We need a six-axis welding robot arm with a hollow wrist for small job shops. They weld brackets and frames in crowded fixtures, where a torch cable outside the arm snags and wears through. They also want to measure parts before welding, so each arm ships with a holder for a hand-held 3D scanner: 0.55 kg, body 49.4 mm wide and 36 mm high.

It has to reach 1,434 mm from the swivel axis to the wrist centre and carry 3 kg, with the load's centre up to 200 mm ahead of the flange and 100 mm off its axis. I want at least 180°/s on the three big joints, 360°/s in the wrist, 150° of swivel each way, and repeatability of ±0.1 mm. A torch cable up to 35 mm thick runs inside from the elbow to the flange. Keep the arm under 150 kg. It bolts down with four M16 on a 260 mm square, and tools centre in a 41 mm bore with M4 screws on a 53 mm circle. The cabinet supplies 200 V three-phase, 1.5 kW on average. Expect spatter, dust and 40 °C. ISO 10218-1 applies.

Plan on 3,000 a year. Without its controller the arm should cost us under 9,000 dollars. We're a robot builder with our own machine shop and assembly line. Tooling money for the whole arm is 400,000 dollars, and skilled fitters are scarce, so anything fiddly must be built on a bench, not up on the arm.

The designer's answer:

## What the joints must hold up

The worst pose is the arm stretched out level. I budget 20 kg for the lower arm at 0.3 m from the shoulder, 28 kg for the elbow casing, its drives and the harness at 0.7 m, and 12 kg for fork, wrist and payload at 1.27 m. That is 9.81 x (6 + 19.6 + 15.2) = 400 N m at the shoulder. The same budget gives the elbow about 100 N m.

At the wrist, the payload's centre lies at most 316 mm from the bend axis (300 ahead, 100 aside): 3 x 9.81 x 0.316 = 9.3 N m, and about 11 N m with the wrist's own weight. Bent square, the wrist loads the roll joint just as much. The twist joint sees 3 x 9.81 x 0.1 = 2.9 N m.

Lifting the stretched arm at 200°/s takes 400 x 3.49 = 1.4 kW at the shoulder alone. An average supply of 1.5 kW allows that only in short bursts, so the moving links must be light.

## Where the torch cable goes

If the roll line crossed the elbow axis, the cable would run into the elbow reducer. I put the roll line 200 mm above that axis, so the cable enters straight from behind. The links are then 150 mm out to the shoulder, a 614 mm lower arm, and 640 mm forward with 200 mm of offset, which is 670 mm from elbow to wrist centre. Together they reach 150 + 614 + 670 = 1,434 mm.

The tool bore sets the passage at 41 mm all the way. Ahead of the fork's neck it dips slightly, through a 6° cone, to pass under the bend motor.

## Three big joints

A parallelogram could bring the elbow drive down to the shoulder. It would take about 7 kg off the elbow, worth 7 x 9.81 x 0.614 = 42 N m at the shoulder, but such a linkage locks before the 235° of elbow travel I want. The drive stays at the elbow.

Swivel and shoulder share one 1 kW motor and one cycloidal reducer of about 120 to 1. The cost aim decides this: one type bought at 6,000 a year instead of two at 3,000. Each joint gives 4.8 x 120 x 0.8 = 460 N m, against the 400 needed. The motor's 1 kW allows that continuously up to about 100°/s, and beyond it at best for short moves. The elbow's 750 W motor and smaller reducer give 2.4 x 121 x 0.8 = 232 N m. The reducers' own main bearings carry the links.

At 220°/s the swivel motor turns at 220 / 6 x 121 = 4,437 rpm, of 4,500 allowed.

## Driving a wrist whose middle is taken

The usual way to keep motors out of the wrist is to nest drive tubes round the cable. Two tubes with 2 mm walls and 1 mm of air each would grow a 44 mm liner to 56 mm, more than the 55.1 mm bore of the roll reducer, and a larger reducer would mean a thicker forearm. So the bend and twist motors ride in the fork and wrist, and only their leads and an earth wire pass the roll joint beside the torch cable.

From the inside out there are the 41 mm passage, a 44 mm liner, a 3.5 mm ring for the leads, a guard tube of 51 x 53 mm, and the reducer. The leads lie there as flat bands, and liner and guard turn with them.

**Roll.** A 400 W motor sits beside the bore. A 51:87 spur pair and a 50:1 strain-wave unit give 85.3 to 1. I count on only half efficiency, because the large seal drags: 1.27 x 85.3 x 0.5 = 54 N m. I rate the joint at 30.

**Bend.** A 100 W motor lies across the fork's root, and a belt on pulleys of 20 and 32 teeth drives a strain-wave reducer in the wrist. The reducer limits the joint to 16 N m. Its crossed roller bearing holds one side of the wrist. On the other side a thin ball bearing floats on a hollow pivot, so the two don't fight along the axis.

**Twist.** A 50 W motor, a 15:1 gearhead and a 21:68 spur pair give 0.16 x 48.6 x 0.8 = 6.2 N m. The gearhead sits in an eccentric bush, which sets the play of the last gears to 0.01 mm.

## Cables that turn with the joints

Two plugs at the back of the base feed the arm. In the base the trunks form a loop that rolls round the swivel reducer and pays out ±170°. The harness crosses shoulder and elbow in fabric sleeves and runs inside the lower arm between them. A slack loop serves the roll joint, and the twist motor's lead coils in the fork's tip like a clock spring.

## Iron below, aluminium above

The base doesn't move and the turning head moves little mass far from its axis, so both are sand-cast iron, the cheaper choice per part. From the shoulder outward the castings are A356 aluminium. Iron with the same walls would weigh 2.7 times as much, and the shoulder has only 60 N m to spare: 9 kg more at the elbow casing would use that up, at 9 x 9.81 x 0.7 = 62 N m.

Pressure dies for eight aluminium castings would strain the tooling money, so these are gravity die cast, with sand cores where they are hollow. That asks for 1 to 1.5° of draft, and 3 mm of stock on the large machined faces. Gears are hobbed and case-hardened, flat covers are laser-cut, and round parts are turned.

## Stops, heat and spatter

Every motor has a spring-applied brake. The swivel also has a hard stop: a 20 mm unhardened pin in a rubber sleeve, met at 172°. It bends in an overrun and is driven out and replaced. Bending by 28° it takes 220 J, but at 220°/s the budgeted masses of the stretched arm bring 0.5 x (20 x 0.45² + 28 x 0.85² + 12 x 1.42²) x 3.84² = 357 J. The pin must therefore be thicker, and its seat and the head's dog must be checked for the greater force. The other joints have no such stop and rely on the controller's limits. For shoulder and elbow that isn't enough, since a control fault could drive the arm past its travel and into someone: both need buffered hard stops, sized for the arm's energy at full speed. At the shoulder the budgeted masses alone bring 0.5 x (20 x 0.3² + 28 x 0.7² + 12 x 1.27²) x 3.49² = 212 J, and in a fault the motor may still be pushing. How far the buffers must give, what force the castings then take and where the stops clear the sleeves has to be worked out. The model that follows has neither these stops nor the thicker swivel pin, and it can't be released without them.

Heat loosens steel bearings in aluminium. The liner's 55 mm bearing has 0.01 mm of press, gone at 38 °C: 55 x 0.000011 x 18 = 0.011 mm. A collar on the liner therefore keeps the bearing in its seat. The wrist's 62 mm pivot bearing would lose such a press at 35 °C, 62 x 0.000011 x 15 = 0.010 mm, and is only trapped within 1 mm. Its outer ring therefore slides into a seat 0.02 mm larger and is bonded there with retaining compound. Covers close the harness tray, the casing's cable room and the fork. The four larger motors stand in the open, the lower arm's channel is open where the sleeves enter, and a 2 mm gap stays between base and head.

## The scanner's holder

A milled bracket on the flange carries two plates with rubber pads, drawn together by four long M4 screws. A 4 mm spigot centres it in the 41 mm bore; its 4.5 mm screw holes alone would let it sit 0.25 mm off the axis. The pads squeeze 0.7 mm each onto the 49.4 mm body.

## Build order and service

The swivel drive, elbow casing, fork, wrist and bend input are each built on a bench. Fork, liner, wrist and belt go onto the casing there too, since tying the liner's leads and tensioning the belt are too fiddly up on the arm. Pilots centre the joints and dowels clock them. The base comes first, then head, shoulder drive, lower arm and swivel motor. The finished forearm, about 28 + 12 - 3 = 37 kg, is then hoisted onto the elbow. The harness is made up on a board, all but the tool socket, whose lead first has to pass a 6 mm hole. It is laid from the junction in the head upward, and the covers close last.

The swivel motor lifts out with the arm in place. The liner draws out from the back, so that the wrist leads can be changed.

## Check against the brief

- Reach: met, 1,434 mm.
- Payload of 3 kg at the stated offsets: met at rest, by calculation, at every joint. The shoulder has the least margin, 13%, and rests on a mass budget. Acceleration under load is to be tested.
- Speed: met for swivel, elbow and wrist. The big joints make 200 to 220°/s, the wrist 410°/s or more, all within motor speed. Not shown for lifting the stretched arm: at 180°/s that takes 400 x 3.14 / 0.8 = 1,570 W from the shoulder's 1 kW motor. Its torque curve must allow more than 4.2 N m at 3,600 rpm, or the motor must grow.
- Swivel: met, ±170°.
- Repeatability: to be tested, but first the swivel's input gears need less play. No weight takes it up, and their 0.16 mm becomes 0.16 / 8.5 / 121 x 1,434 = 0.22 mm at the wrist centre, more than the whole ±0.1 mm if a point is approached from both sides. In the twist drive the gearhead's 5 arcmin becomes 1.5 at the flange, plus 1 from the last gears, which is 0.07 mm at 100 mm off the axis.
- Torch cable of 35 mm: it fits the passage, which is 41 mm and slightly less where it dips. Whether so thick a cable can follow the bend joint to its full 135° is to be tested. The scanner bracket narrows it to 34 mm, so it comes off for welding.
- Mass: met by estimate, 131 kg with scanner and clamp.
- Scanner, floor and tool interfaces: met. The pads grip the 49.4 mm body, the base has four M16 holes on a 260 mm square, and the flange has a 41 mm bore and six M4 threads on 53 mm. Even with the bracket's spigot, the scanner's position must be measured again each time it is refitted, since it has to leave its rubber pads before a key reaches the bracket's screws.
- Average of 1.5 kW: to be tested on a real weld cycle.
- Spatter, dust and 40 °C: to be tested. The open motors are ordered with a shaft seal but no protection class, which must be added.
- ISO 10218-1: missed until shoulder and elbow have their stops and the swivel its thicker pin. The rest is to be assessed together with the controller, which until then alone limits every joint but the swivel, and the three wrist joints even afterwards.
- Cost and tooling: not costed. Offers for drives, castings and dies must be summed against the 9,000 and 400,000 dollars before release. The shared main drive, iron base and head, and gravity dies serve them.
- Bench building: met for the swivel drive and the whole forearm, with its tied leads and tensioned belt. Missed for the harness, which is made up on a board but still laid on the arm, where its tool socket is also wired and the slack loop of the wrist leads is clipped. The loop's clip must move to the bench, and the tool lead needs a connector in the casing, which isn't in the model yet. A trial must show that the plugs pass the lower arm and the casing's 22 mm outlets.

Two risks remain in supply. The roll reducer's sizes must be confirmed on the supplier's drawing before the casing and fork dies are cut, and the twist gearmotor is a short, special-order pair, whose maker must confirm its length and torque before the wrist's die is cut.

design.py (build123d, millimetres) builds the pieces and their assembly, and ends with product, the parts list, where each made piece names the folder of its shop programs. Its other words: bodies: what moves as one, the first standing still; joins: how the copies of a body hold; joints: a tree, each at 0 in the pose drawn; couples: gears, screws, belts and cables; cables: drawn only; order: each copy with the way it comes from, and how far; show: about six seconds of the product at work; stands: false if it is held, hung or bolted down; mounted: what a wall, door or bench holds; slings: cloth or cord fast to two bodies; in_place: wound, tied or threaded where it sits; yearly: how many are made in a year; spec: the ratings, loads, sizes and flows of such a product; drives: what moves each axis; tools: tool points with their payload; unit: two parts of one bought reducer or screw. Part 1 of 5:

FILE: design.py
"""Six-axis hollow-wrist welding robot, 1434 mm reach, 3 kg payload, carrying a scanner in a clamp.

Axes from the floor up: swivel, shoulder, elbow, roll, bend, twist. Each link is drawn in a frame of
its own, in the reference pose (lower arm upright, upper arm level); the harness side is -Y.
"""

import functools
import math
from bisect import bisect
from itertools import accumulate, zip_longest
from typing import NamedTuple

from build123d import *


# ---------------------------------------------------------------- axes and pose

SHOULDER_OUT, SHOULDER_UP = 150, 450
LOWER_ARM, ELBOW_OFFSET, UPPER_ARM, FLANGE_OUT = 614, 200, 640, 100
POSE = {"swivel": -10, "shoulder": -9.5, "elbow": -51, "roll": 55, "bend": -29, "twist": 52}
TRAVEL = {"swivel": (-170, 170), "shoulder": (-90, 155), "elbow": (-85, 150),
          "roll": (-150, 150), "bend": (-135, 90), "twist": (-200, 200)}

BASE = Location()
HEAD = Rot(0, 0, POSE["swivel"])
ARM = HEAD * Pos(SHOULDER_OUT, 0, SHOULDER_UP) * Rot(0, POSE["shoulder"], 0)
CASING = ARM * Pos(0, 0, LOWER_ARM) * Rot(0, -POSE["elbow"], 0)
FORK = CASING * Pos(UPPER_ARM, 0, ELBOW_OFFSET) * Rot(POSE["roll"], 0, 0)
WRIST = FORK * Rot(0, -POSE["bend"], 0)
TOOL = WRIST * Rot(POSE["twist"], 0, 0)

CENTRE = (0, 0)
SHOULDER = (SHOULDER_OUT, SHOULDER_UP)  # x, z on the turning head
ELBOW = (0, LOWER_ARM)  # x, z on the lower arm
ROLL = (0, ELBOW_OFFSET)  # y, z on the elbow casing
PASSAGE = 41  # clear bore for the torch cable, from the elbow to the flange

# ---------------------------------------------------------------- shop standards

DRAFT = 1.5
STOCK = 3  # on machined faces of the large castings
LEAD_IN = 0.6
SLIP = 0.04  # comes off every spigot that slides into its pilot
FLOAT_FIT = 0.02  # comes off a journal on which a bearing floats
LIGHT_PRESS, BEARING_PRESS = 0.02, 0.01
BOND_GAP = 0.02  # goes onto a seat in which retaining compound holds the bearing
NIP = 0.1  # gap under a clamping flange, so that it bears on the bearing's ring
DRILL_POINT = 140
PITCH = {3: 0.5, 4: 0.7, 5: 0.8, 6: 1, 8: 1.25, 10: 1.5, 16: 2}
CLEARANCE = {3: 3.4, 4: 4.5, 5: 5.5, 6: 6.6, 8: 9, 10: 11, 16: 18}
SCREW_HEAD = {3: 5.5, 4: 7, 5: 8.5, 6: 10, 8: 13, 10: 16, 16: 24}  # ISO 4762
HEX_KEY = {3: 2.5, 4: 3, 5: 4, 6: 5, 8: 6, 10: 8, 16: 14}
COUNTERBORE = {3: 6.5, 4: 8, 5: 10, 6: 11, 8: 14.5, 10: 17.5, 16: 33}
WASHER = {6: (11, 1.6), 10: (18, 2)}  # outside and thickness of the hardened captive washers, ISO 10644 small series
PLUG_THREAD, PLUG_PITCH, PLUG_LENGTH, PLUG_COLLAR = 10, 1, 8, 14  # DIN 908 M10x1
# Screws go in with medium threadlocker, plugs and fittings with thread sealant. Covers, the bearing cap and the flanges of the
# motors and of the twist gearbox are bedded on liquid gasket. None of these films is drawn


# ---------------------------------------------------------------- sides, outlines and basic solids

SIDES = {"+Z": Plane.XY, "-Z": Plane((0, 0, 0), (1, 0, 0), (0, 0, -1)),
         "-Y": Plane.XZ, "+Y": Plane((0, 0, 0), (1, 0, 0), (0, 1, 0)),
         "+X": Plane.YZ, "-X": Plane((0, 0, 0), (0, 1, 0), (-1, 0, 0))}
STANDING = (Align.CENTER, Align.CENTER, Align.MIN)
HANGING = (Align.CENTER, Align.CENTER, Align.MAX)


def way(side):
    return 1 if side[0] == "+" else -1


def spot(side, point, level):
    """A point in space from its level along the side's axis and its other two coordinates, in the order x, y, z."""
    a, b = point
    return Vector({"X": (level, a, b), "Y": (a, level, b), "Z": (a, b, level)}[side[-1]])


def on(side, point, level, turn=0):
    """The place of a part whose own z looks toward that side."""
    return Pos(spot(side, point, level)) * SIDES[side].location * Rot(0, 0, turn)


def polar(radius, angle, centre=CENTRE):
    return (centre[0] + radius * math.cos(math.radians(angle)), centre[1] + radius * math.sin(math.radians(angle)))


def ring(diameter, angles, centre=CENTRE, turn=0):
    """Points on a bolt circle: a count of evenly spaced ones, or a list of angles."""
    if isinstance(angles, int):
        angles = [360 * k / angles for k in range(angles)]
    return [polar(diameter / 2, angle + turn, centre) for angle in angles]


def frame(a0, a1, b0, b1, radius):
    """The corners of a rounded rectangle."""
    return [(a0, b0, radius), (a1, b0, radius), (a1, b1, radius), (a0, b1, radius)]


def bends(corners, inset=0):
    """Start, middle, end and signed radius of each corner (a, b, radius) of an outline that runs anticlockwise."""
    points, found = [Vector(a, b) for a, b, _ in corners], []
    for k, (_, _, radius) in enumerate(corners):
        into = (points[k] - points[k - 1]).normalized()
        out = (points[(k + 1) % len(points)] - points[k]).normalized()
        turn = math.atan2(into.cross(out).Z, into.dot(out))
        hand = math.copysign(1, turn)
        inward = Vector(-into.Y - out.Y, into.X + out.X).normalized()
        corner = points[k] + inward * (inset / math.cos(turn / 2))
        radius = max(radius - hand * inset, min(radius, 2))
        leg, sag = radius * math.tan(abs(turn) / 2), radius * (1 / math.cos(turn / 2) - 1)
        found.append((*((p.X, p.Y) for p in (corner - into * leg, corner + inward * (hand * sag), corner + out * leg)),
                      hand * radius))
    return found


def outline(side, corners, level, inset=0):
    """The face inside an outline of straights and arcs."""
    arcs = [[spot(side, p, level) for p in bend[:3]] for bend in bends(corners, inset)]
    edges = []
    for before, arc in zip(arcs[-1:] + arcs, arcs):
        edges.append(Edge.make_line(before[2], arc[0]))
        if (arc[2] - arc[0]).length > 1e-6:
            edges.append(Edge.make_three_point_arc(*arc))
    return Face(Wire(edges))


def slab(side, corners, start, end, edge=0, inset=0, draft=DRAFT):
    """An outline raised with draft from one level to another, its far edge rounded."""
    rise = spot(side, CENTRE, end - start)
    with BuildPart() as part:
        face = outline(side, corners, start, inset)
        extrude(face if face.normal_at().dot(rise) > 0 else -face, amount=rise.length, taper=draft)
        if edge:
            fillet(part.faces().sort_by(Axis((0, 0, 0), rise))[-1].edges(), edge)
    return part.part


def turned(side, profile, centre=CENTRE):
    """A profile of (radius, level) or (radius, level, fillet) revolved about the side's axis."""
    axis = spot(side, CENTRE, 1)
    across = spot(side, (1, 0), 0)
    plane = Plane(spot(side, centre, 0), across, across.cross(axis))
    with BuildPart() as part:
        revolve(plane * outline("Z", [(*p, 0)[:3] for p in profile], 0), Axis(plane.origin, axis))
    return part.part


def boss(side, point, diameter, start, end, edge=1):
    """A round boss with draft; the diameter is that of its end."""
    root = diameter / 2 + abs(end - start) * math.tan(math.radians(2 * DRAFT))
    return turned(side, [(0, start), (root, start), (diameter / 2, end, edge), (0, end)], point)


def tube(side, bore, diameter, start, end, centre=CENTRE):
    return turned(side, [(bore / 2, start), (diameter / 2, start), (diameter / 2, end), (bore / 2, end)], centre)


def gear_face(module, teeth, backlash):
    """The section of a 20 degree involute spur gear, one tooth pointing along x; the tips run a little past the blank."""
    pitch, pressure = module * teeth / 2, math.radians(20)
    base, root, tip = pitch * math.cos(pressure), pitch - 1.25 * module, pitch + 1.15 * module

    def half(radius):
        roll = math.acos(min(base / radius, 1))
        return math.degrees((math.pi * module / 2 - backlash) / (2 * pitch) + math.tan(pressure) - pressure - math.tan(roll) + roll)

    radii, edges = (max(base, root), (max(base, root) + tip) / 2, tip), []
    for k in range(teeth):
        at, step = 360 * k / teeth, 360 / teeth
        for hand in (-1, 1):
            edges.append(Edge.make_three_point_arc(*(polar(r, at + hand * half(r)) for r in radii)))
            if root < base:
                edges.append(Edge.make_line(polar(root, at + hand * half(root)), polar(base, at + hand * half(root))))
        edges.append(Edge.make_three_point_arc(*(polar(tip, at + a) for a in (-half(tip), 0, half(tip)))))
        edges.append(Edge.make_three_point_arc(*(polar(root, at + a) for a in (half(root), step / 2, step - half(root)))))
    return Face(Wire.combine(edges)[0])


# ---------------------------------------------------------------- flowing bodies

def section(x, y0, y1, z0, z1, full_above, full_below, mid):
    """The outline across X at x: y0 to y1 wide at the parting (mid), z0 to z1 high. Fullness 2 is an ellipse, 6 nearly square."""
    y, half, edges = (y0 + y1) / 2, (y1 - y0) / 2, []
    for high, power in ((z1 - mid, full_above), (z0 - mid, full_below)):
        lean = math.tan(math.radians(DRAFT)) * abs(high)
        turns = [k * math.pi / 200 for k in range(201)]
        rise = [abs(math.sin(t)) ** (2 / power) if 0 < k < 200 else 0 for k, t in enumerate(turns)]
        fine = [Vector(x, y + (half - lean * r) * math.copysign(abs(math.cos(t)) ** (2 / power), math.cos(t)), mid + high * r)
                for t, r in zip(turns, rise)]
        run = [0, *accumulate((b - a).length for a, b in zip(fine, fine[1:]))]
        marks = [(bisect(run, s := run[-1] * k / 12) - 1, s) for k in range(1, 12)]
        points = [fine[0], *(fine[i] + (fine[i + 1] - fine[i]) * ((s - run[i]) / (run[i + 1] - run[i])) for i, s in marks),
                  fine[-1]]
        ends = [Vector(0, -lean, hand * high).normalized() * (run[-1] / 12) for hand in (1, -1)]
        edges.append(Edge.make_spline(points, ends, parameters=list(range(13)), scale=False))
    return Wire(edges)


def even(rows, count=20):
    """Rows at even steps, on curves that pass through the given ones and never overshoot them."""
    steps = [math.hypot(b[0] - a[0], max(abs(v - u) for u, v in zip(a[1:5], b[1:5]))) for a, b in zip(rows, rows[1:])]
    rates = [[(v - u) / h for u, v in zip(a, b)] for a, b, h in zip(rows, rows[1:], steps)]
    slopes = [rates[0], *([2 * p * q / (p + q) if p * q > 0 else 0 for p, q in zip(a, b)] for a, b in zip(rates, rates[1:])),
              rates[-1]]
    out = []
    for i in range(count):
        s, k = i * sum(steps) / (count - 1), 0
        while k < len(steps) - 1 and s > steps[k]:
            s, k = s - steps[k], k + 1
        t, h = s / steps[k], steps[k]
        out.append([(1 + 2 * t) * (1 - t) ** 2 * a + t * (1 - t) ** 2 * h * p + t * t * (3 - 2 * t) * b + t * t * (t - 1) * h * q
                    for a, b, p, q in zip(rows[k], rows[k + 1], slopes[k], slopes[k + 1])])
    return out


def body(rows, parting, slope=90):
    """A smooth solid that rises at slope in the XZ plane, through rows of
    (along, across from, across to, y from, y to, fullness of the far half, fullness of the near half)."""
    plane = Plane((0, 0, 0), spot("Y", polar(1, slope), 0), (0, 1, 0))
    return Solid.make_loft([plane * section(*row, parting) for row in even(rows)])


# ---------------------------------------------------------------- machined features and screw groups

class Bore(NamedTuple):
    """A round recess from top to floor, in metal that is already open to the diameter cored."""
    name: str
    side: str
    at: tuple
    d: float
    top: float
    floor: float
    cored: float = 0
    fit: bool = False  # IT7, with a lead-in

    def solids(self):
        r, lead = self.d / 2, LEAD_IN * self.fit
        mouth = [(r, self.top - way(self.side) * lead), (r + lead, self.top)] if lead else [(r, self.top)]
        return [turned(self.side, [(0, self.floor), (r, self.floor), *mouth, (0, self.top)], self.at)]


class Pocket(NamedTuple):
    """All that stands above floor inside an outline is milled away."""
    name: str
    side: str
    corners: list
    top: float
    floor: float
    open: bool = False  # metal stands only along its wall

    def solids(self):
        return [slab(self.side, self.corners, self.floor, self.top, draft=0)]


class Track(NamedTuple):
    """A flat that follows part of a circle."""
    name: str
    side: str
    at: tuple
    radius: float
    width: float
    angles: tuple
    top: float
    floor: float

    def solids(self):
        start, end = self.angles
        with BuildPart() as part:
            with BuildSketch(Plane(on(self.side, self.at, self.floor))):
                arc = Edge.make_three_point_arc(*(polar(self.radius, a) for a in (start, (start + end) / 2, end)))
                SlotArc(arc, self.width)
            extrude(amount=abs(self.top - self.floor))
        return [part.part]


class Holes(NamedTuple):
    """Holes whose full diameter runs from top to floor. kind: drill, flat (counterbore, spot face), cone, ream, jig ream or tap."""
    name: str
    side: str
    points: list
    d: float
    top: float
    floor: float
    kind: str = "drill"
    fine: float = 0  # the pitch, if not the coarse one

    @property
    def pitch(self):
        return self.fine or PITCH[self.d]

    @property
    def pilot(self):
        """The drill's diameter, and how far past the floor its full diameter goes."""
        if self.kind == "tap":
            return round(self.d - self.pitch, 2), 3 * self.pitch
        return (self.d - 0.3, int(self.kind == "ream")) if "ream" in self.kind else (self.d, 0)

    @property
    def point(self):
        return 0 if self.kind == "flat" else self.pilot[0] / 2 / math.tan(math.radians(DRILL_POINT / 2))

    def solids(self):
        (drill, past), down = self.pilot, -way(self.side)
        profile = [(0, self.top), (self.d / 2, self.top), (self.d / 2, self.floor)]
        if past:
            profile += [(drill / 2, self.floor), (drill / 2, self.floor + down * past)]
        profile.append((0, self.floor + down * (past + self.point)))
        hole = turned(self.side, [*profile[:2], (0, self.floor)] if self.kind == "cone" else profile)
        return [Pos(spot(self.side, p, 0)) * hole for p in self.points]


class Screws(NamedTuple):
    """Socket screws whose heads look toward side and bear at seat; their thread starts at face."""
    name: str
    size: int
    length: int
    side: str
    points: list
    seat: float
    face: float
    kind: str = "Screw"  # or Washer screw, or Countersunk screw

    @property
    def piece(self):
        return f"{self.kind} M{self.size}x{self.length}"

    @property
    def washer(self):
        return WASHER[self.size] if self.kind == "Washer screw" else (0, 0)

    @property
    def tip(self):
        return self.seat - way(self.side) * (self.length - self.washer[1])

    def tapped(self, floor=None):
        floor = self.tip - way(self.side) * 2.5 * PITCH[self.size] if floor is None else floor
        return Holes(f"{self.name} threads", self.side, self.points, self.size, self.face, floor, "tap")

    def cleared(self, top=None):
        top = self.seat if top is None else top
        return Holes(f"{self.name} screw holes", self.side, self.points, CLEARANCE[self.size], top,
                     self.face - way(self.side) * 0.5)

    def cleared_from_behind(self):
        side = "+-"[way(self.side) > 0] + self.side[1]
        return Holes(f"{self.name} screw holes", side, self.points, CLEARANCE[self.size], self.face,
                     self.seat + way(self.side) * 0.5)

    def sunk(self, top):
        d = max(COUNTERBORE[self.size], self.washer[0] + 1)
        return Holes(f"{self.name} counterbores", self.side, self.points, d, top, self.seat, "flat")

    def faced(self, d):
        return Holes(f"{self.name} pads", self.side, self.points, d, self.face + 4 * way(self.side), self.face, "flat")

    def places(self):
        return [on(self.side, p, self.seat) for p in self.points]


class Dowel(NamedTuple):
    """A pin that clocks a joint: half of it is pressed into the face that looks toward side, half slides into the mating piece.
    Its diamond head is relieved toward the joint's centre, which the pilot alone sets."""
    d: int
    length: int
    side: str
    at: tuple
    face: float
    centre: tuple = CENTRE

    @property
    def foot(self):
        return self.face - way(self.side) * self.length / 2

    def seat(self, kind="ream"):
        return Holes("dowel seat", self.side, [self.at], self.d, self.face, self.foot, kind)

    def socket(self):
        side = "+-"[way(self.side) > 0] + self.side[1]
        return Holes("dowel hole", side, [self.at], self.d, self.face, self.face + way(self.side) * (self.length / 2 + 2), "ream")

    def place(self):
        foot, centre = (spot(self.side, point, self.foot) for point in (self.at, self.centre))
        return Plane(foot, foot - centre, SIDES[self.side].z_dir).location


class Clip(NamedTuple):
    """A rubber-lined clip that closes on a bundle of diameter d; its screw stands leg from the bundle's middle."""
    d: float
    leg: float
    width: float = 15
    screw: int = 6
    band: float = 1

    @property
    def rise(self):
        return self.d / 2 + self.band

    def screws(self, name, side, points, face, length=10):
        return Screws(name, self.screw, length, side, points, face + way(side) * self.band, face)


class Port(NamedTuple):
    """A grease port for a screw plug, spot-faced from top to seat and drilled on to floor."""
    side: str
    at: tuple
    top: float
    seat: float
    floor: float
    drill: float = PLUG_THREAD - PLUG_PITCH

    def cuts(self):
        thread = self.floor if abs(self.seat - self.floor) < 20 else self.seat - way(self.side) * (PLUG_LENGTH + 3 * PLUG_PITCH)
        return [Holes("grease port face", self.side, [self.at], PLUG_COLLAR + 2, self.top, self.seat, "flat"),
                Holes("grease way", self.side, [self.at], self.drill, self.seat, self.floor),
                Holes("grease port", self.side, [self.at], PLUG_THREAD, self.seat, thread, "tap", PLUG_PITCH)]

    def place(self):
        return on(self.side, self.at, self.seat)


def machine(cuts):
    """Takes the features out of the part that is being built, one after the other."""
    for cut in cuts:
        add(cut.solids(), mode=Mode.SUBTRACT, clean=False)


# ---------------------------------------------------------------- sizes of the bought drives

class Motor(NamedTuple):
    """AC servo motor with brake and absolute encoder: the flange face lies on z = 0, the shaft points to +z."""
    square: float
    flange: float
    circle: float
    screw: int
    spigot: float
    spigot_length: float
    shaft: float
    shaft_length: float
    ends: tuple  # where stator, brake and encoder end behind the flange face
    bodies: tuple  # their widths


MAIN_MOTOR = Motor(130, 12, 145, 8, 110, 4, 16, 28, (92, 118, 150), (124, 92, 84))
ELBOW_MOTOR = Motor(80, 10, 90, 6, 70, 3, 16, 28, (78, 108, 132), (80, 80, 68))
ROLL_MOTOR = Motor(60, 7, 70, 5, 50, 3, 14, 28, (68, 94, 120), (60, 60, 56))
BEND_MOTOR = Motor(40, 5, 46, 4, 30, 2.5, 8, 25, (58, 86, 108), (40, 40, 38))
TWIST_MOTOR = Motor(40, 5, 46, 4, 30, 2.5, 8, 8, (34, 55, 70), (40, 40, 38))


class Cycloid(NamedTuple):
    """Two-stage cycloidal reducer: the carrier's face lies on z = 0, the crank gears are at the far end."""
    carrier: float
    case: float
    flange: float
    flange_from: float
    flange_to: float
    case_to: float
    length: float
    case_circle: float
    case_screw: int
    case_angles: list
    carrier_circle: float
    carrier_screw: int
    carrier_angles: list
    bore: float
    module: float
    dowel_radius: float


CRANKS = (0, 120, 240)
INPUT_TEETH, CRANK_TEETH, RING_PINS, CRANK_GEAR_WIDTH, CASE_FROM = 17, 51, 40, 6, 6  # 121 to 1
SIXTEEN = [22.5 * k for k in range(16)]
ARM_FOOT_ANGLES = [0, *(hand * a for hand in (1, -1) for a in (22.5, 45, 67.5, 78.75, 90, 101.25, 112.5))]
MAIN_REDUCER = Cycloid(112, 128, 164, 28, 46, 53, 62, 150, 6, [*SIXTEEN, 78.75, 101.25, -78.75, -101.25],
                       84, 10, [c + 60 + a for c in CRANKS for a in (-27, 0, 27)], 32, 1, 47)
ELBOW_REDUCER = Cycloid(94, 106, 133, 12, 28, 49, 58, 121, 5, SIXTEEN,
                        56, 10, [c + 60 + a for c in CRANKS for a in (-22, 22)], 22, 0.8, 39)
CARRIER_PIN, CASE_PIN, SMALL_PIN, CASE_PIN_ANGLE = (8, 24), (6, 16), (4, 10), 11.25  # dowels
DOWEL_PRESS = 0.01  # a p6 shank in its H7 seat
DOWEL_LAND, DOWEL_FLANK = 1, 30  # width of a diamond head's two lands, and the angle of its flanks
BACKLASH = 0.08  # comes off the teeth of each gear ahead of a reducer
INPUT_SEAL = (28, 40, 7)  # bore, outside, width of the lip seal on each input gear
SEAL_LEAD_IN = {28: (25.3, 4), 45: (42.6, 4), 60: (57.5, 4), 65: (61, 4)}  # shaft: end and length of the taper that opens the lip
SEAL_DEPTH = 18  # from the motor's face to the shoulder behind that seal


# ---------------------------------------------------------------- base

FOOT, FOOT_HEIGHT, ANCHOR_SQUARE = 300, 20, 260
DRUM, DRUM_TOP, DRUM_WALL = 304, 147, 8
BOX_BACK, BOX_FRONT, BOX_WIDTH, BOX_NECK, BOX_TOP = -242, -172, 290, 212, 128
BOX_PLAN = [(BOX_BACK - 5, -BOX_WIDTH / 2, 12), (BOX_FRONT, -BOX_WIDTH / 2, 12), (BOX_FRONT, -BOX_NECK / 2, 22),
            (-60, -BOX_NECK / 2, 8), (-60, BOX_NECK / 2, 8), (BOX_FRONT, BOX_NECK / 2, 22), (BOX_FRONT, BOX_WIDTH / 2, 12),
            (BOX_BACK - 5, BOX_WIDTH / 2, 12)]
BOX_MOUTH = frame(-118, 118, 19, 111, 14)
SWIVEL_SEAT, PILOT_DEPTH, PEDESTAL_ROOF, SOLE_RELIEF = 78, 4, 58, 5
BASE_FLOOR = SOLE_RELIEF + 16  # the floor takes the robot's tilting moment from the pedestal to the sole
BOX_ROOM, BOX_TUNNEL = frame(-134, 134, 9, 120, 14), frame(-94, 94, BASE_FLOOR, 102, 14)
WELL_RADIUS = DRUM / 2 - DRUM_WALL - 2
# The head's dog meets the stop pin at 172 degrees. The unhardened pin yields at 450 N m: bending by 28 degrees, it takes 220 J
# and is then driven out from below and renewed. An overrun at full speed and reach brings 357 J, so the pin must be made thicker.
STOP_AT, STOP_D, STOP_FOOT, STOP_TOP, STOP_PRESS, BUFFER_WALL, BUFFER_LENGTH = (-166, 0), 20, 94, 164, 0.04, 3, 20
TRUNK_CLIP, HARNESS_CLIP, CASING_CLIP, LOOP_CLIP = Clip(30, 24), Clip(23, 24), Clip(21, 18), Clip(13, 15)
TRUNK_RADIUS, BASE_CLIP_ANGLE, HUB_CLIP_ANGLE = 123, 130, 135
TERMINAL_THICK, TERMINAL_LENGTH, BOX_EARTH_FACE = 1, 15, -194
EARTH_PADS, PAD_TOP = [(-231, -78), (-229, -18)], BOX_TOP + 3

ANCHORS = Screws("anchor", 16, 50, "+Z", [(x * ANCHOR_SQUARE / 2, y * ANCHOR_SQUARE / 2) for x in (1, -1) for y in (1, -1)],
                 FOOT_HEIGHT - 1.5, 0)
SWIVEL_CARRIER = Screws("swivel carrier", 10, 35, "-Z", ring(MAIN_REDUCER.carrier_circle, MAIN_REDUCER.carrier_angles),
                        PEDESTAL_ROOF, SWIVEL_SEAT)
SWIVEL_CARRIER_DOWEL = Dowel(*CARRIER_PIN, "+Z", polar(MAIN_REDUCER.dowel_radius, 0), SWIVEL_SEAT)  # enters ahead of the pilot
PLATE, PANEL = 2.5, 4  # the flat covers, and the connector plate
PANEL_FACE = BOX_BACK - PANEL
CONNECTOR_PLATE_SCREWS = Screws("connector plate", 5, 12, "-X", [(y, z) for y in (-128, 128) for z in (16, 65, 114)], PANEL_FACE,
                                BOX_BACK)
EARTH_SCREWS = Screws("earth", 6, 10, "+Z", EARTH_PADS, PAD_TOP, PAD_TOP)
BOX_EARTH_SCREWS = Screws("box earth", 6, 10, "-X", [(106, 36)], BOX_EARTH_FACE - TERMINAL_THICK, BOX_EARTH_FACE)
BASE_CLIP_SCREWS = TRUNK_CLIP.screws("base clip", "+Z", [polar(TRUNK_RADIUS - TRUNK_CLIP.leg, BASE_CLIP_ANGLE)], BASE_FLOOR + 3)
BASE_DRAINS = Holes("drain holes", "-Z", ring(216, 8, turn=22.5), 8, SOLE_RELIEF - 1, BASE_FLOOR + 1)
FLOOR_DOWELS = Holes("floor dowels 12 H7", "-Z", [(-98, -136), (-98, 136)], 12, 0, FOOT_HEIGHT + 3, "ream")

BASE_CUTS = [
    Pocket("sole", "-Z", frame(-320, 225, -175, 175, 35), -STOCK - 1, 0),
    SWIVEL_CARRIER.sunk(PEDESTAL_ROOF - 6), SWIVEL_CARRIER.cleared(),
    Bore("rim", "+Z", CENTRE, DRUM + 8, DRUM_TOP + STOCK + 1, DRUM_TOP, DRUM - 30),
    Bore("pedestal top", "+Z", CENTRE, 140, SWIVEL_SEAT + PILOT_DEPTH + STOCK + 1, SWIVEL_SEAT + PILOT_DEPTH, 100),
    Bore("carrier seat", "+Z", CENTRE, MAIN_REDUCER.carrier, SWIVEL_SEAT + PILOT_DEPTH, SWIVEL_SEAT, fit=True),
    ANCHORS.sunk(FOOT_HEIGHT + 5), Holes("anchor holes", "-Z", ANCHORS.points, CLEARANCE[16], 0, FOOT_HEIGHT + 1),
    FLOOR_DOWELS, SWIVEL_CARRIER_DOWEL.seat(),
    Holes("stop pin face", "+Z", [STOP_AT], 26, DRUM_TOP - 8, BOX_TOP - 1, "flat"),
    Holes("stop pin seat", "+Z", [STOP_AT], STOP_D, BOX_TOP - 1, STOP_FOOT, "ream"),
    Holes("drift hole", "+Z", [STOP_AT], 10, STOP_FOOT, STOP_FOOT - 10),
    EARTH_SCREWS.faced(30), EARTH_SCREWS.tapped(),
    BASE_CLIP_SCREWS.faced(20), BASE_CLIP_SCREWS.tapped(),
    Pocket("connector face", "-X", frame(-220, 220, -30, 160, 35), BOX_BACK - 7, BOX_BACK),
    CONNECTOR_PLATE_SCREWS.tapped(), BOX_EARTH_SCREWS.faced(18), BOX_EARTH_SCREWS.tapped(),
]


@functools.cache
def base_skin():
    with BuildPart() as skin:
        add(turned("Z", [(0, -STOCK), (DRUM / 2 + 1, -STOCK), (DRUM / 2 - 2, DRUM_TOP + STOCK), (0, DRUM_TOP + STOCK)]))
        add(slab("Z", BOX_PLAN, -STOCK, BOX_TOP, 4))
        fillet(skin.edges(Select.NEW), 10)
        add(slab("Z", frame(-FOOT / 2 - 40, FOOT / 2, -FOOT / 2, FOOT / 2, 16), -STOCK, FOOT_HEIGHT, 3))
        fillet(skin.edges(Select.NEW), 6)
        add(slab("Z", frame(-32, 32, -FOOT / 2 - 5, FOOT / 2 + 5, 4), -STOCK, FOOT_HEIGHT - 1, 2))  # datum pads
        add(slab("Z", frame(120, 156, -42, 42, 6), -STOCK, 92, 2))  # pad for the rating plate
        for x, y in EARTH_PADS:
            add(slab("Z", frame(x - 8, x + 8, y - 12, y + 12, 3), BOX_TOP - 5, PAD_TOP + 2))
        for x, y in FLOOR_DOWELS.points:
            add(slab("Z", frame(x - 13, x + 20, y - 10, y + 10, 5), FOOT_HEIGHT - 5, FOOT_HEIGHT + 2, 1))
    return skin.part


@functools.cache
def base_rooms():
    """The well in which the harness loop rolls, with its tunnel to the connector box, and the hollow under the pedestal."""
    top = SWIVEL_SEAT + PILOT_DEPTH + STOCK
    with BuildPart() as well:
        add(turned("Z", [(0, SWIVEL_SEAT + STOCK), (52, SWIVEL_SEAT + STOCK), (53, top), (66, top, 3), (76, BASE_FLOOR, 10),
                         (WELL_RADIUS, BASE_FLOOR, 8), (WELL_RADIUS, DRUM_TOP + 30), (0, DRUM_TOP + 30)]))
        add(slab("X", BOX_TUNNEL, -100, BOX_BACK + 30, draft=0))
        add(slab("X", BOX_MOUTH, BOX_BACK - 40, BOX_BACK + 20, draft=0))
        add(slab("X", BOX_ROOM, BOX_BACK + 17, BOX_FRONT - 12, 8, draft=0))
        add(boss("X", BOX_EARTH_SCREWS.points[0], 15, BOX_FRONT - 8, BOX_EARTH_FACE - 2), mode=Mode.SUBTRACT)
        add(boss("Z", BASE_CLIP_SCREWS.points[0], 15, SOLE_RELIEF, BASE_CLIP_SCREWS.face + 2), mode=Mode.SUBTRACT)
        add(boss("Z", STOP_AT, 42, BOX_TOP, STOP_FOOT - 8, 5), mode=Mode.SUBTRACT)
    hollow = turned("Z", [(0, -30), (126, -30), (124, SOLE_RELIEF, 3), (61, SOLE_RELIEF, 6), (56, PEDESTAL_ROOF - 2, 4),
                          (0, PEDESTAL_ROOF - 2)])
    return [well.part, hollow]


def make_base():
    with BuildPart() as base:
        add(base_skin())
        add(base_rooms(), mode=Mode.SUBTRACT)
        machine([BASE_DRAINS, *BASE_CUTS])
    return base.part


# ---------------------------------------------------------------- turning head

SKIRT_BOTTOM, SKIRT_STEP, TABLE_TOP = DRUM_TOP + 2, 165, 236
TRAY_TOP, TRAY_BOTTOM, TRAY_END, SIDE_FACE, HEAD_WALL = 246, 186, 40, -168, 7
TRAY_PLAN = [(-66, SIDE_FACE, 2), (-70, -88, 30), (-96, -15, 30), (-93, TRAY_END, 4), (-221, TRAY_END, 14), (-239, 0, 60),
             (-229, -98, 150), (-163, SIDE_FACE, 4)]
SIDE_PROFILE = [(-163, TRAY_TOP, 2), (-163, 172, 56), (52, 178, 62), (92, 266, 12), (22, 309, 14), (-30, TRAY_TOP, 40)]
SLEEVE_MOUTH, SLEEVE_SLOPE = (57, 287), 58
UPRIGHT_ROWS = [(165, -40, 140, -90, 90, 2, 2), (200, -50, 165, -116, 116, 2.2, 2.2), (230, -50, 176, -118, 114, 2.4, 2.5),
                (252, -40, 183, -90, 88, 2.6, 2.8), (278, -16, 191, -66, 64, 3, 3.2), (308, 16, 200, -47, 46, 3.4, 3.8),
                (342, 42, 210, -39, 28, 3.6, 4.5), (385, 62, 222, -38, 12, 4, 5), (440, 72, 228, -38, 10, 4, 5)]
SHOULDER_RING, RING_FACE, SHOULDER_SEAT, SHOULDER_MOTOR_FACE = 172, -39, -16, 11
SWIVEL_CASE_FACE = SWIVEL_SEAT + MAIN_REDUCER.flange_to
HUB_FLANGE, HUB_CIRCLE, HUB_FACE, HUB_THICK, HUB_PILOT, SWIVEL_MOTOR_FACE = 216, 196, 172, 14, 174, 185
MOTOR_WELL = [(-64, -102, 8), (-14, -102, 20), (20, -56, 20), (10, 30, 10), (-86, 30, 8), (-88, -15, 30)]
MOTOR_SHAFTWAY = frame(-68, 68, -68, 68, 24)  # the swivel motor's flange lifts out through it
BREATHER_AT, BREATHER_SEAT, BREATHER_WAY, WELL_FLOOR = (-52, -84), 230.5, 7, 232
CASE_TURN, TRAY_OUTLET, TRAY_OUTLET_D = 11.25, (-182, 211), 28

SWIVEL_CASE = Screws("swivel case", 6, 60, "+Z", ring(MAIN_REDUCER.case_circle, 16, turn=CASE_TURN), SWIVEL_CASE_FACE + 47,
                     SWIVEL_CASE_FACE)
SWIVEL_MOTOR_SCREWS = Screws("swivel motor", 8, 25, "+Z", ring(MAIN_MOTOR.circle, 4, turn=45),
                             SWIVEL_MOTOR_FACE + MAIN_MOTOR.flange, SWIVEL_MOTOR_FACE)
HUB_SCREWS = Screws("swivel hub", 8, 30, "-Z", ring(HUB_CIRCLE, 8, turn=22.5), HUB_FACE - HUB_THICK, HUB_FACE)
SWIVEL_CASE_DOWEL = Dowel(*CASE_PIN, "-Z", polar(MAIN_REDUCER.case_circle / 2, CASE_TURN + CASE_PIN_ANGLE), SWIVEL_CASE_FACE)
HUB_DOWEL = Dowel(*CARRIER_PIN, "-Z", polar(HUB_CIRCLE / 2, 90), HUB_FACE)
SHOULDER_CARRIER_DOWEL = Dowel(*CARRIER_PIN, "-Y", polar(MAIN_REDUCER.dowel_radius, 0, SHOULDER), SHOULDER_SEAT, SHOULDER)
HUB_CLIP_SCREWS = TRUNK_CLIP.screws("hub clip", "-Z", [polar(TRUNK_RADIUS - TRUNK_CLIP.leg, HUB_CLIP_ANGLE)], HUB_SCREWS.seat)
SHOULDER_CARRIER = Screws("shoulder carrier", 10, 25, "+Y",
                          ring(MAIN_REDUCER.carrier_circle, MAIN_REDUCER.carrier_angles, SHOULDER), SHOULDER_SEAT + 11,
                          SHOULDER_SEAT)
SHOULDER_MOTOR_SCREWS = Screws("shoulder motor", 8, 25, "+Y", ring(MAIN_MOTOR.circle, 4, SHOULDER, 45),
                               SHOULDER_MOTOR_FACE + MAIN_MOTOR.flange, SHOULDER_MOTOR_FACE)
TRAY_SCREWS = Screws("tray cover", 6, 16, "+Z", [(-152, -151), (-192, -119), (-221, -61), (-212, 27), (-86, -73), (-79, -130)],
                     TRAY_TOP + PLATE, TRAY_TOP, "Washer screw")
GUIDE_X, GUIDE_FROM, GUIDE_LENGTH, GUIDE_D, GUIDE_WALL, GUIDE_FOOT = -118, 16, 92, 54, 3, 4
GUIDE_SCREWS = Screws("guide foot", 6, 16, "+Z", [(-152, 29)], TRAY_TOP + PLATE + GUIDE_FOOT, TRAY_TOP)
GUIDE_AT, CLEAT_HEIGHT = (GUIDE_X, GUIDE_SCREWS.seat + GUIDE_D / 2), 22
CLEAT_SCREWS = Screws("cleat", 6, 30, "+Z", [(-169, 29)], GUIDE_SCREWS.seat + CLEAT_HEIGHT - 7, TRAY_TOP)
SIDE_SCREWS = Screws("side cover", 6, 16, "-Y", [(-151, 216), (-72, 236), (24, 295), (79, 262), (25, 190), (-110, 182)],
                     SIDE_FACE - PLATE, SIDE_FACE, "Washer screw")
UNION_AT = (3, 250)
MARK_HOLES, MARK_FACE = [(190, 332), (190, 316)], -40
HEAD_CLIP = (34, -139, 251)
HEAD_CLIP_SCREWS = HARNESS_CLIP.screws("head clip", "-Y", [polar(HARNESS_CLIP.leg, SLEEVE_SLOPE - 90, HEAD_CLIP[::2])],
                                       HEAD_CLIP[1] + HARNESS_CLIP.rise)
JUNCTION_SEAT = TRAY_BOTTOM + 12
JUNCTION_SCREWS = Screws("tray junction", 4, 30, "+Z", [(-184, -78), (-132, -78)], JUNCTION_SEAT + 24, JUNCTION_SEAT)
TRAY_DRAINS = Holes("drain holes", "+Z", [(-198, -22), (-175, 2), (-165, -96), (-135, -98)], 7, TRAY_BOTTOM + HEAD_WALL,
                    TRAY_BOTTOM - 10)

HEAD_CUTS = [
    Bore("skirt", "-Z", CENTRE, DRUM + 56, SKIRT_BOTTOM - STOCK - 1, SKIRT_BOTTOM, DRUM - 24),
    Bore("hub face", "-Z", CENTRE, HUB_FLANGE + 14, HUB_FACE - STOCK - 1, HUB_FACE, HUB_PILOT - 10),
    Bore("hub pilot", "-Z", CENTRE, HUB_PILOT, HUB_FACE, SWIVEL_MOTOR_FACE + 1, HUB_PILOT - 8, fit=True),
    HUB_SCREWS.tapped(), HUB_DOWEL.seat(), Holes("breather way", "-Z", [BREATHER_AT], BREATHER_WAY, HUB_FACE, WELL_FLOOR - 12),
    Pocket("tray face", "+Z", [(-64, -190, 11), (-64, -88, 11), (-84, 60, 11), (-260, 60, 11), (-260, -190, 11)], TRAY_TOP + 8,
           TRAY_TOP),
    TRAY_SCREWS.tapped(), GUIDE_SCREWS.tapped(), CLEAT_SCREWS.tapped(),
    JUNCTION_SCREWS.faced(22), JUNCTION_SCREWS.tapped(),
    Holes("breather face", "+Z", [BREATHER_AT], 18, WELL_FLOOR + 2, BREATHER_SEAT, "flat"),
    Holes("breather thread", "+Z", [BREATHER_AT], PLUG_THREAD, BREATHER_SEAT, WELL_FLOOR - 12, "tap", PLUG_PITCH),
    Bore("ring face", "-Y", SHOULDER, SHOULDER_RING + 10, RING_FACE - STOCK - 1, RING_FACE, 116),
    Bore("room for the reducer case", "-Y", SHOULDER, MAIN_REDUCER.case + 2, RING_FACE, SHOULDER_SEAT - PILOT_DEPTH, 104),
    Bore("carrier seat", "-Y", SHOULDER, MAIN_REDUCER.carrier, SHOULDER_SEAT - PILOT_DEPTH, SHOULDER_SEAT, fit=True),
    Pocket("side face", "-Y", frame(-215, 135, 130, 350, 35), SIDE_FACE - STOCK - 1, SIDE_FACE),
    SIDE_SCREWS.tapped(), HEAD_CLIP_SCREWS.faced(20), HEAD_CLIP_SCREWS.tapped(), SHOULDER_CARRIER_DOWEL.seat(),
    Holes("zero mark threads", "-Y", MARK_HOLES, 5, MARK_FACE, MARK_FACE + 7, "tap"),
    Bore("motor face", "+Y", SHOULDER, SHOULDER_RING + 10, SHOULDER_MOTOR_FACE + 12, SHOULDER_MOTOR_FACE),
    Bore("motor pilot", "+Y", SHOULDER, MAIN_MOTOR.spigot, SHOULDER_MOTOR_FACE, SHOULDER_MOTOR_FACE - 5, fit=True),
    Bore("seal seat", "+Y", SHOULDER, INPUT_SEAL[1], SHOULDER_MOTOR_FACE - 5, SHOULDER_MOTOR_FACE - SEAL_DEPTH, fit=True),
    Bore("input gear way", "+Y", SHOULDER, MAIN_REDUCER.bore, SHOULDER_MOTOR_FACE - SEAL_DEPTH, SHOULDER_SEAT - 1),
    Holes("outlet of the motor leads", "+Y", [TRAY_OUTLET], TRAY_OUTLET_D, TRAY_END + 2, TRAY_END - 12, "flat"),
    SHOULDER_CARRIER.sunk(SHOULDER_MOTOR_FACE - 5), SHOULDER_CARRIER.cleared(), SHOULDER_MOTOR_SCREWS.tapped(),
]


def tray(inset):
    """The harness tray behind the swivel motor, or with an inset the room in it."""
    with BuildPart() as part:
        extrude(outline("Z", TRAY_PLAN, TRAY_BOTTOM + inset, inset), amount=TRAY_TOP + STOCK - TRAY_BOTTOM + 2 * inset,
                dir=(0, 0, 1))
        add(turned("Z", [(0, TRAY_BOTTOM + inset - 5), (214 - inset, TRAY_BOTTOM + inset - 5), (250 - inset, TRAY_TOP - 20, 40),
                         (250 - inset, TRAY_TOP + 40), (0, TRAY_TOP + 40)]), mode=Mode.INTERSECT)
    return part.part


@functools.cache
def head_skin():
    bottom, radius = SKIRT_BOTTOM - STOCK, SHOULDER_RING / 2
    with BuildPart() as band:  # the skirt steps in above the seam, except at the dog
        add(turned("Z", [(DRUM / 2 - 2.5, bottom - 1), (DRUM / 2, bottom - 1), (DRUM / 2, SKIRT_STEP + 2),
                         (DRUM / 2 - 2.5, SKIRT_STEP)]))
        add(slab("Z", frame(0, DRUM, -13, 13, 0), 0, TABLE_TOP, draft=0), mode=Mode.SUBTRACT)
    with BuildPart() as skin:
        add(turned("Z", [(0, bottom), (DRUM / 2 - 1, bottom), (DRUM / 2 - 1, TABLE_TOP - 4, 16), (0, TABLE_TOP + 4)]))
        add(body(UPRIGHT_ROWS, 0))
        fillet(skin.edges(Select.NEW), 8)
        add(turned("Y", [(0, RING_FACE - STOCK), (radius - 1, RING_FACE - STOCK), (radius, 0),
                         (radius - 0.5, SHOULDER_MOTOR_FACE + STOCK), (0, SHOULDER_MOTOR_FACE + STOCK)], SHOULDER))
        add(tray(0))
        add(slab("Y", SIDE_PROFILE, 0, SIDE_FACE - STOCK, inset=-4))
        add(slab("Y", frame(70, 138, 194, 218, 7), 0, -121, 3))  # lug under the shoulder
        fillet(skin.edges(Select.NEW), 2)
        for y in (-10, 10):  # stop dog of the swivel
            add(slab("Y", frame(140, 172, bottom + 1, 190, 3), 0, y, 2))
        add(slab("Y", frame(179, 201, 305, 343, 6), 0, MARK_FACE, 1.5))  # pad for the zero mark
        fillet(skin.edges(Select.NEW), 2)
        add(band.part, mode=Mode.SUBTRACT)
    return skin.part


@functools.cache
def head_rooms():
    """The motor well, the groove under the table, the tray, the side box and the hollow of the upright."""
    skirt, under = DRUM / 2 - DRUM_WALL, HUB_FACE - STOCK
    with BuildPart() as harness:
        add(tray(HEAD_WALL))
        add(slab("Y", frame(-250, 0, TRAY_TOP - 14, 300, 4), SIDE_FACE - 5, SIDE_FACE + 14, 3, draft=0), mode=Mode.SUBTRACT)
        add(slab("Y", [(x, z - 7 * (z == TRAY_TOP), r) for x, z, r in SIDE_PROFILE], SIDE_FACE - 25, -110, inset=HEAD_WALL,
                 draft=0))
        add(slab("Y", [(14, 244, 8), (74, 244, 6), (82, 264, 6), (26, 297, 8), (14, 284, 8)], -120, -84, 4))
        with BuildSketch(Plane(on("-Y", SLEEVE_MOUTH, -112, SLEEVE_SLOPE))):
            Rectangle(44, 46)
        extrude(amount=80)
        add([boss("Z", p, 17, TRAY_TOP + 6, TRAY_TOP - 20, 4)
             for p in TRAY_SCREWS.points + GUIDE_SCREWS.points + CLEAT_SCREWS.points], mode=Mode.SUBTRACT)
        add([boss("Y", p, 14, SIDE_FACE - 6, SIDE_FACE + 20, 4) for p in SIDE_SCREWS.points], mode=Mode.SUBTRACT)
        add(boss("Y", HEAD_CLIP_SCREWS.points[0], 15, -80, HEAD_CLIP_SCREWS.face - 2), mode=Mode.SUBTRACT)
        add([boss("Z", p, 16, TRAY_BOTTOM, JUNCTION_SEAT + 2) for p in JUNCTION_SCREWS.points], mode=Mode.SUBTRACT)
        add(turned("Z", [(0, 120), (skirt - 1, 120), (skirt - 1, TABLE_TOP - 13, 10), (113, TABLE_TOP - 12, 6), (111, under),
                         (84, under), (84, 210, 10), (64.5, 228, 10), (64.5, 352, 10), (46, 378), (0, 378)]))
        add(slab("Z", MOTOR_SHAFTWAY, SWIVEL_MOTOR_FACE + 5, 324, 10, draft=0))
        add(slab("Z", MOTOR_WELL, 345, WELL_FLOOR, 4, draft=0))
        add(body([(205, 100, 146, -62, 62, 2.4, 2.4), (235, 92, 164, -66, 64, 2.4, 2.4), (270, 80, 178, -52, 50, 3, 3),
                  (310, 76, 190, -35, 33, 3.4, 3.6), (352, 73, 202, -29, 12, 3.4, 4)], 0))
    recess = turned("Y", [(0, RING_FACE - 25), (63, RING_FACE - 25), (61, SHOULDER_SEAT - 7), (53, SHOULDER_SEAT - 7),
                          (52, SHOULDER_SEAT - STOCK), (0, SHOULDER_SEAT - STOCK)], SHOULDER)
    return [harness.part, recess]


def make_turning_head():
    with BuildPart() as head:
        add(head_skin())
        add(head_rooms(), mode=Mode.SUBTRACT)
        machine([TRAY_DRAINS, *HEAD_CUTS])
    return head.part


# ---------------------------------------------------------------- lower arm

ARM_PARTING, ARM_INNER, ARM_WALL = -56, -41, 12
ARM_ROWS = [(10, -76, 66, -84, -45, 4, 2.6), (48, -103, 69, -102, -44, 4, 3), (85, -119, 55, -115, -44, 4, 3.6),
            (130, -123, 28, -122, -44, 4, 4.4), (172, -122, 11, -124, -44, 4, 5), (215, -121, 5, -124, -44, 4, 5),
            (292, -119, 4, -124, -44, 4, 5), (368, -117, 6, -124, -44, 4, 5), (410, -114, 10, -124, -44, 4, 5),
            (445, -109, 17, -124, -44, 4, 5), (490, -98, 35, -118, -44, 4, 4.4), (525, -86, 50, -106, -44, 4, 4),
            (560, -73, 61, -92, -44, 4, 3.4), (590, -65, 63, -81, -44, 4, 3), (620, -56, 56, -72, -46, 4, 2.6)]

ROOT_THICKENING = (40, 20, 5)  # the channel's side walls grow by this toward the foot, lowest section first
ARM_FOOT, ARM_HEAD, FOOT_FLAT, FOOT_DOME, HEAD_DOME, FOOT_TURN = 177, 138, -74, -97, -79, -77
SHOULDER_CASE_FACE = SHOULDER_SEAT - MAIN_REDUCER.flange_to
ELBOW_SEAT, ELBOW_TURN = ARM_INNER - PILOT_DEPTH, 14
HARNESS_FACE = -126
HARNESS_PLATE = [(-102, 180, 14), (0, 202, 14), (-10, 262, 200), (-4, 388, 200), (8, 438, 14), (-93, 468, 14), (-105, 380, 300)]
LOWER_WINDOW = [(-78, 215, 10), (-77, 115, 90), (-58, 46, 16), (-8, 78, 45), (42, 62, 9), (-14, 170, 90), (-26, 228, 10)]
UPPER_WINDOW = [(-72, 425, 10), (-18, 412, 10), (-4, 470, 60), (52, 568, 10), (-50, 580, 16), (-70, 500, 90)]
SERVICE_WINDOW = frame(-90, -26, 250, 392, 18)
ARM_RIBS = (270, 372)
ARM_CLIPS = [(-46, -96, z) for z in ARM_RIBS]
ARM_CLIP_SCREWS = HARNESS_CLIP.screws("arm clip", "-Y", [(x - HARNESS_CLIP.leg, z) for x, _, z in ARM_CLIPS],
                                      ARM_CLIPS[0][1] + HARNESS_CLIP.rise)
FOOT_LUGS, HEAD_LUGS = ring(178, (17, -45, -68, 214)), ring(150, (84, 149, -25), ELBOW)

SHOULDER_CASE = Screws("shoulder case", 6, 30, "-Y", ring(MAIN_REDUCER.case_circle, ARM_FOOT_ANGLES, turn=FOOT_TURN), FOOT_FLAT,
                       SHOULDER_CASE_FACE, "Washer screw")
ELBOW_CARRIER = Screws("elbow carrier", 10, 35, "-Y",
                       ring(ELBOW_REDUCER.carrier_circle, ELBOW_REDUCER.carrier_angles, ELBOW, -ELBOW_TURN), ELBOW_SEAT - 20,
                       ELBOW_SEAT, "Washer screw")
SHOULDER_CASE_DOWEL = Dowel(*CASE_PIN, "+Y", polar(MAIN_REDUCER.case_circle / 2, FOOT_TURN + CASE_PIN_ANGLE), SHOULDER_CASE_FACE)
ELBOW_CARRIER_DOWEL = Dowel(*CARRIER_PIN, "+Y", polar(ELBOW_REDUCER.dowel_radius, -ELBOW_TURN, ELBOW), ELBOW_SEAT, ELBOW)
ARM_JIG_HOLES = [ELBOW_CARRIER.cleared_from_behind(), SHOULDER_CASE_DOWEL.seat("jig ream"), ELBOW_CARRIER_DOWEL.seat("jig ream")]
HARNESS_SCREWS = Screws("harness plate", 6, 16, "-Y", [(-85, 447), (-7, 421), (-13, 219), (-92, 202)], HARNESS_FACE - PLATE,
                        HARNESS_FACE, "Washer screw")
ARM_EARTH_SCREWS = Screws("arm earth", 6, 10, "-Y", [(-72, 345)], ARM_CLIP_SCREWS.face - TERMINAL_THICK,
                          ARM_CLIP_SCREWS.face)
GREASE_WAY, GREASE_WAY_RADIUS, GREASE_WAY_ANGLE = 5, 41, 86  # from the plug on the arm's head through the elbow reducer's carrier
GREASE_WAY_AT = polar(GREASE_WAY_RADIUS, -GREASE_WAY_ANGLE - ELBOW_TURN)  # on the carrier
ARM_PORTS = [Port("-Y", polar(GREASE_WAY_RADIUS, GREASE_WAY_ANGLE, ELBOW), HEAD_DOME - 2, HEAD_DOME + 4, ELBOW_SEAT + 1,
                  GREASE_WAY),
             *(Port("-Y", (-8, z), FOOT_DOME - 2, FOOT_DOME + 2, -78)
               for z in (-30, 24))]  # the shoulder's inlet and vent
ARM_DRAINS = Holes("drain holes", "+Y", [(-42, 125), (-48, 175), (-58, 320), (-42, 490), (-10, 520)], 7, ARM_INNER,
                   ARM_INNER - 22)

ARM_CUTS = [
    Bore("foot face", "+Y", CENTRE, ARM_FOOT + 22, ARM_INNER + STOCK + 1, ARM_INNER, 150),
    Bore("room for the case flange", "+Y", CENTRE, MAIN_REDUCER.flange + 1, ARM_INNER, SHOULDER_CASE_FACE, 118),
    Bore("case pilot", "+Y", CENTRE, MAIN_REDUCER.case, SHOULDER_CASE_FACE, SHOULDER_SEAT - MAIN_REDUCER.length - 2, 112, fit=True),
    Bore("head face", "+Y", ELBOW, ARM_HEAD + 34, ARM_INNER + STOCK + 1, ARM_INNER),
    Bore("carrier seat", "+Y", ELBOW, ELBOW_REDUCER.carrier, ARM_INNER, ELBOW_SEAT, fit=True),
    Pocket("plate face", "-Y", frame(-150, 55, 140, 510, 35), HARNESS_FACE - STOCK - 1, HARNESS_FACE),
    Track("screw flat", "-Y", CENTRE, 85, 32, (FOOT_TURN - 114, FOOT_TURN + 114), FOOT_DOME - 3, FOOT_FLAT),
    SHOULDER_CASE.cleared(), ELBOW_CARRIER.sunk(HEAD_DOME - 8), HARNESS_SCREWS.tapped(),
    ARM_CLIP_SCREWS.faced(20), ARM_CLIP_SCREWS.tapped(), ARM_EARTH_SCREWS.faced(20), ARM_EARTH_SCREWS.tapped(),
    Holes("foot lug threads", "-Y", FOOT_LUGS, 5, FOOT_FLAT, FOOT_FLAT + 10, "tap"),
    Holes("head lug threads", "-Y", HEAD_LUGS, 5, ARM_PARTING - 4, ARM_PARTING + 6, "tap"),
    *(cut for port in ARM_PORTS for cut in port.cuts()),
]


@functools.cache
def arm_skin():
    inner, foot, head = ARM_INNER + STOCK, ARM_FOOT / 2, ARM_HEAD / 2
    with BuildPart() as skin:
        add(body(ARM_ROWS, ARM_PARTING))
        add(turned("Y", [(0, inner), (foot - 0.5, inner), (foot, ARM_PARTING), (foot - 0.6, FOOT_FLAT - 2), (70, FOOT_FLAT - 3),
                         (67, FOOT_DOME + 2, 12), (0, FOOT_DOME - 1)]))
        fillet(skin.edges(Select.NEW), 4)
        add(turned("Y", [(0, inner), (head - 0.5, inner), (head, ARM_PARTING), (head - 2, HEAD_DOME + 2, 19), (0, HEAD_DOME - 1)],
                   ELBOW))
        fillet(skin.edges(Select.NEW), 4)
        add(slab("Y", HARNESS_PLATE, -100, HARNESS_FACE - STOCK, inset=-1))
        for points, face in ((FOOT_LUGS, FOOT_FLAT - 1.5), (HEAD_LUGS, ARM_PARTING - 4)):
            add([turned("Y", [(0, ARM_INNER - 2), (7, ARM_INNER - 2, 1.5), (7.5, ARM_PARTING), (7, face, 1.5), (0, face)], p)
                 for p in points])
    return skin.part


@functools.cache
def arm_rooms():
    """The harness channel with its three windows and ribs, and the hollow of the foot."""
    rows = [(z, x0 + ARM_WALL + 3 + more, x1 - ARM_WALL - 1 - more, y0 + ARM_WALL - 2, y1 - ARM_WALL + 2, 4, 4)
            for (z, x0, x1, y0, y1, _, _), more in zip_longest(ARM_ROWS[1:13], ROOT_THICKENING, fillvalue=0)]
    with BuildPart() as channel:
        add(body(rows, -76))
        for z in ARM_RIBS:
            add(slab("Y", frame(-130, 20, z - 5, z + 5, 4), ARM_INNER, -63, 3), mode=Mode.SUBTRACT)
        add([slab("Y", window, HARNESS_FACE - 25, -60, 6, inset=-1) for window in (LOWER_WINDOW, UPPER_WINDOW)])
        add(slab("Y", SERVICE_WINDOW, HARNESS_FACE - 25, -90))
        add(turned("Y", [(0, ARM_INNER), (ARM_FOOT / 2 + 1, ARM_INNER), (ARM_FOOT / 2, FOOT_FLAT + 4, 4), (71, FOOT_FLAT + 3, 3),
                         (70, FOOT_DOME + 5, 6), (0, FOOT_DOME + 4)]), mode=Mode.SUBTRACT)
        add([boss("Y", p, 15, ARM_INNER, ARM_CLIP_SCREWS.face - 2) for p in ARM_CLIP_SCREWS.points + ARM_EARTH_SCREWS.points],
            mode=Mode.SUBTRACT)
        add([boss("Y", p, 16, HARNESS_FACE - 30, HARNESS_FACE + 20, 4) for p in HARNESS_SCREWS.points], mode=Mode.SUBTRACT)
    floor = SHOULDER_SEAT - MAIN_REDUCER.length - 7
    foot = turned("Y", [(0, ARM_INNER + 25), (80.5, ARM_INNER + 25), (79, SHOULDER_CASE_FACE + STOCK),
                        (61.5, SHOULDER_CASE_FACE + STOCK), (60.5, floor, 3), (0, floor)])
    return [channel.part, foot]


def make_lower_arm():
    with BuildPart() as arm:
        add(arm_skin())
        add(arm_rooms(), mode=Mode.SUBTRACT)
        machine([ARM_DRAINS, *ARM_CUTS, *ARM_JIG_HOLES])
    return arm.part


# ---------------------------------------------------------------- elbow casing and its domed cover

BARREL, BARREL_FACE, ELBOW_MOTOR_FACE = 150, ARM_INNER + 3, 58
ELBOW_CASE_FACE = ELBOW_SEAT + ELBOW_REDUCER.flange_to
BEAM_SLOPE, BEAM_WALL = 43.5, 10
BEAM_ROWS = [(0, -56, 68, -30, 34, 5, 5), (45, -44, 88, -35, 39, 4.5, 4.5), (100, -8, 90, -36, 42, 4, 4),
             (150, 4, 90, -41, 47, 3.4, 3.4), (195, 0, 90, -51, 54, 3, 3), (240, -8, 90, -56, 56, 2.6, 2.6),
             (284, 0, 86, -44, 44, 2.2, 2.2)]
HOUSING_PROFILE = [(109, 111, 46), (267, 111, 62), (267, 274, 58), (109, 274, 46)]
HOUSING_BACK, DOME_FACE, NOSE, NOSE_FACE = 109, -69, 137, 274
SHELF_PROFILE = [(-40, 20, 6), (110, 20, 6), (110, 86, 6), (-56, 86, 5), (-58, 50, 6)]  # seat for a wire feeder
ROLL_MODULE, ROLL_PINION_TEETH, ROLL_GEAR_TEETH, ROLL_WAVE_RATIO, ROLL_MOTOR_ANGLE = 1, 51, 87, 50, 26
ROLL_MOTOR_AT = polar(ROLL_MODULE * (ROLL_PINION_TEETH + ROLL_GEAR_TEETH) / 2, ROLL_MOTOR_ANGLE, ROLL)
ROLL_MOTOR_FACE, PARTITION, GUARD_LIP, ROLL_GEAR_FROM, ROLL_GEAR_TO = 142, 174, 179, 194, 204
# The roll reducer is the large-bore strain wave unit FBS-32-50-2UH.
ROLL_FLANGE_D, ROLL_UNIT_LENGTH, ROLL_BORE = 113, 62.5, 55.1
ROLL_CASE_D, ROLL_FLANGE_THICK, ROLL_OUTPUT_D, ROLL_INPUT_D, ROLL_INPUT_PILOT = 93, 12, 88, 65, 3
ROLL_CASE_FACE, ROLL_OUTPUT_FACE, NOSE_BORE, ROLL_SEAT_DEPTH, ROLL_BARREL = 252, NOSE_FACE + 2, 125, 17, 124
ROLL_INPUT_FACE = ROLL_OUTPUT_FACE - ROLL_UNIT_LENGTH + ROLL_INPUT_PILOT
ROLL_CASE_CIRCLE, ROLL_SEAL, LINER_BEARING = 102, (60, 75, 8), (45, 55, 6)
ROLL_CHAMBER_FLOOR = ROLL_GEAR_FROM - 1
ROLL_SEAL_FROM = ROLL_CHAMBER_FLOOR - ROLL_SEAL[2]
# The roll pinion is wider than its motor's spigot, so a ring centres the motor in a bore that the pinion passes.
CENTRING_D, CENTRING_LENGTH = 55, 6
MOTOR_NICHE = frame(ROLL_MOTOR_AT[0] - 31, 130, ROLL_MOTOR_AT[1] - 33, 310, 6.5)
AIR_AT, AIR_FACE = (-15, 248), 94
AIR_FEED_AT, AIR_FEED_FACE = (152, AIR_AT[1]), -30  # the hose's own fitting, in the cable room
ROLL_OUTLET, BEAM_OUTLET, OUTLET_D, SHELF_FACE = (10, 156), (129, 60), 22, -14
OUTLETS = [("+Y", BEAM_OUTLET, 43), ("-X", ROLL_OUTLET, HOUSING_BACK + 1.5)]

ELBOW_CASE = Screws("elbow case", 5, 25, "-Y", ring(ELBOW_REDUCER.case_circle, 16), ELBOW_SEAT + ELBOW_REDUCER.flange_from,
                    ELBOW_CASE_FACE)
ELBOW_MOTOR_SCREWS = Screws("elbow motor", 6, 20, "+Y", ring(ELBOW_MOTOR.circle, 4, turn=45), ELBOW_MOTOR_FACE + ELBOW_MOTOR.flange,
                            ELBOW_MOTOR_FACE)
ROLL_CASE = Screws("roll case", 4, 20, "+X", ring(ROLL_CASE_CIRCLE, 12, ROLL, 15), ROLL_CASE_FACE + ROLL_FLANGE_THICK,
                   ROLL_CASE_FACE)
ELBOW_CASE_DOWEL = Dowel(*CASE_PIN, "-Y", polar(ELBOW_REDUCER.case_circle / 2, -CASE_PIN_ANGLE), ELBOW_CASE_FACE)
ROLL_CASE_DOWEL = Dowel(*SMALL_PIN, "+X", polar(ROLL_CASE_CIRCLE / 2, 90, ROLL), ROLL_CASE_FACE, ROLL)
ROLL_MOTOR_SCREWS = Screws("roll motor", 5, 16, "-X", ring(ROLL_MOTOR.circle, 4, ROLL_MOTOR_AT, 45),
                           ROLL_MOTOR_FACE - ROLL_MOTOR.flange, ROLL_MOTOR_FACE)
DOME_RIM, DOME_TOP, DOME_WALL, SPOUT_END, SPOUT_Y, SPOUT_D = 5, -121, 4, (117, 117), -89, 62
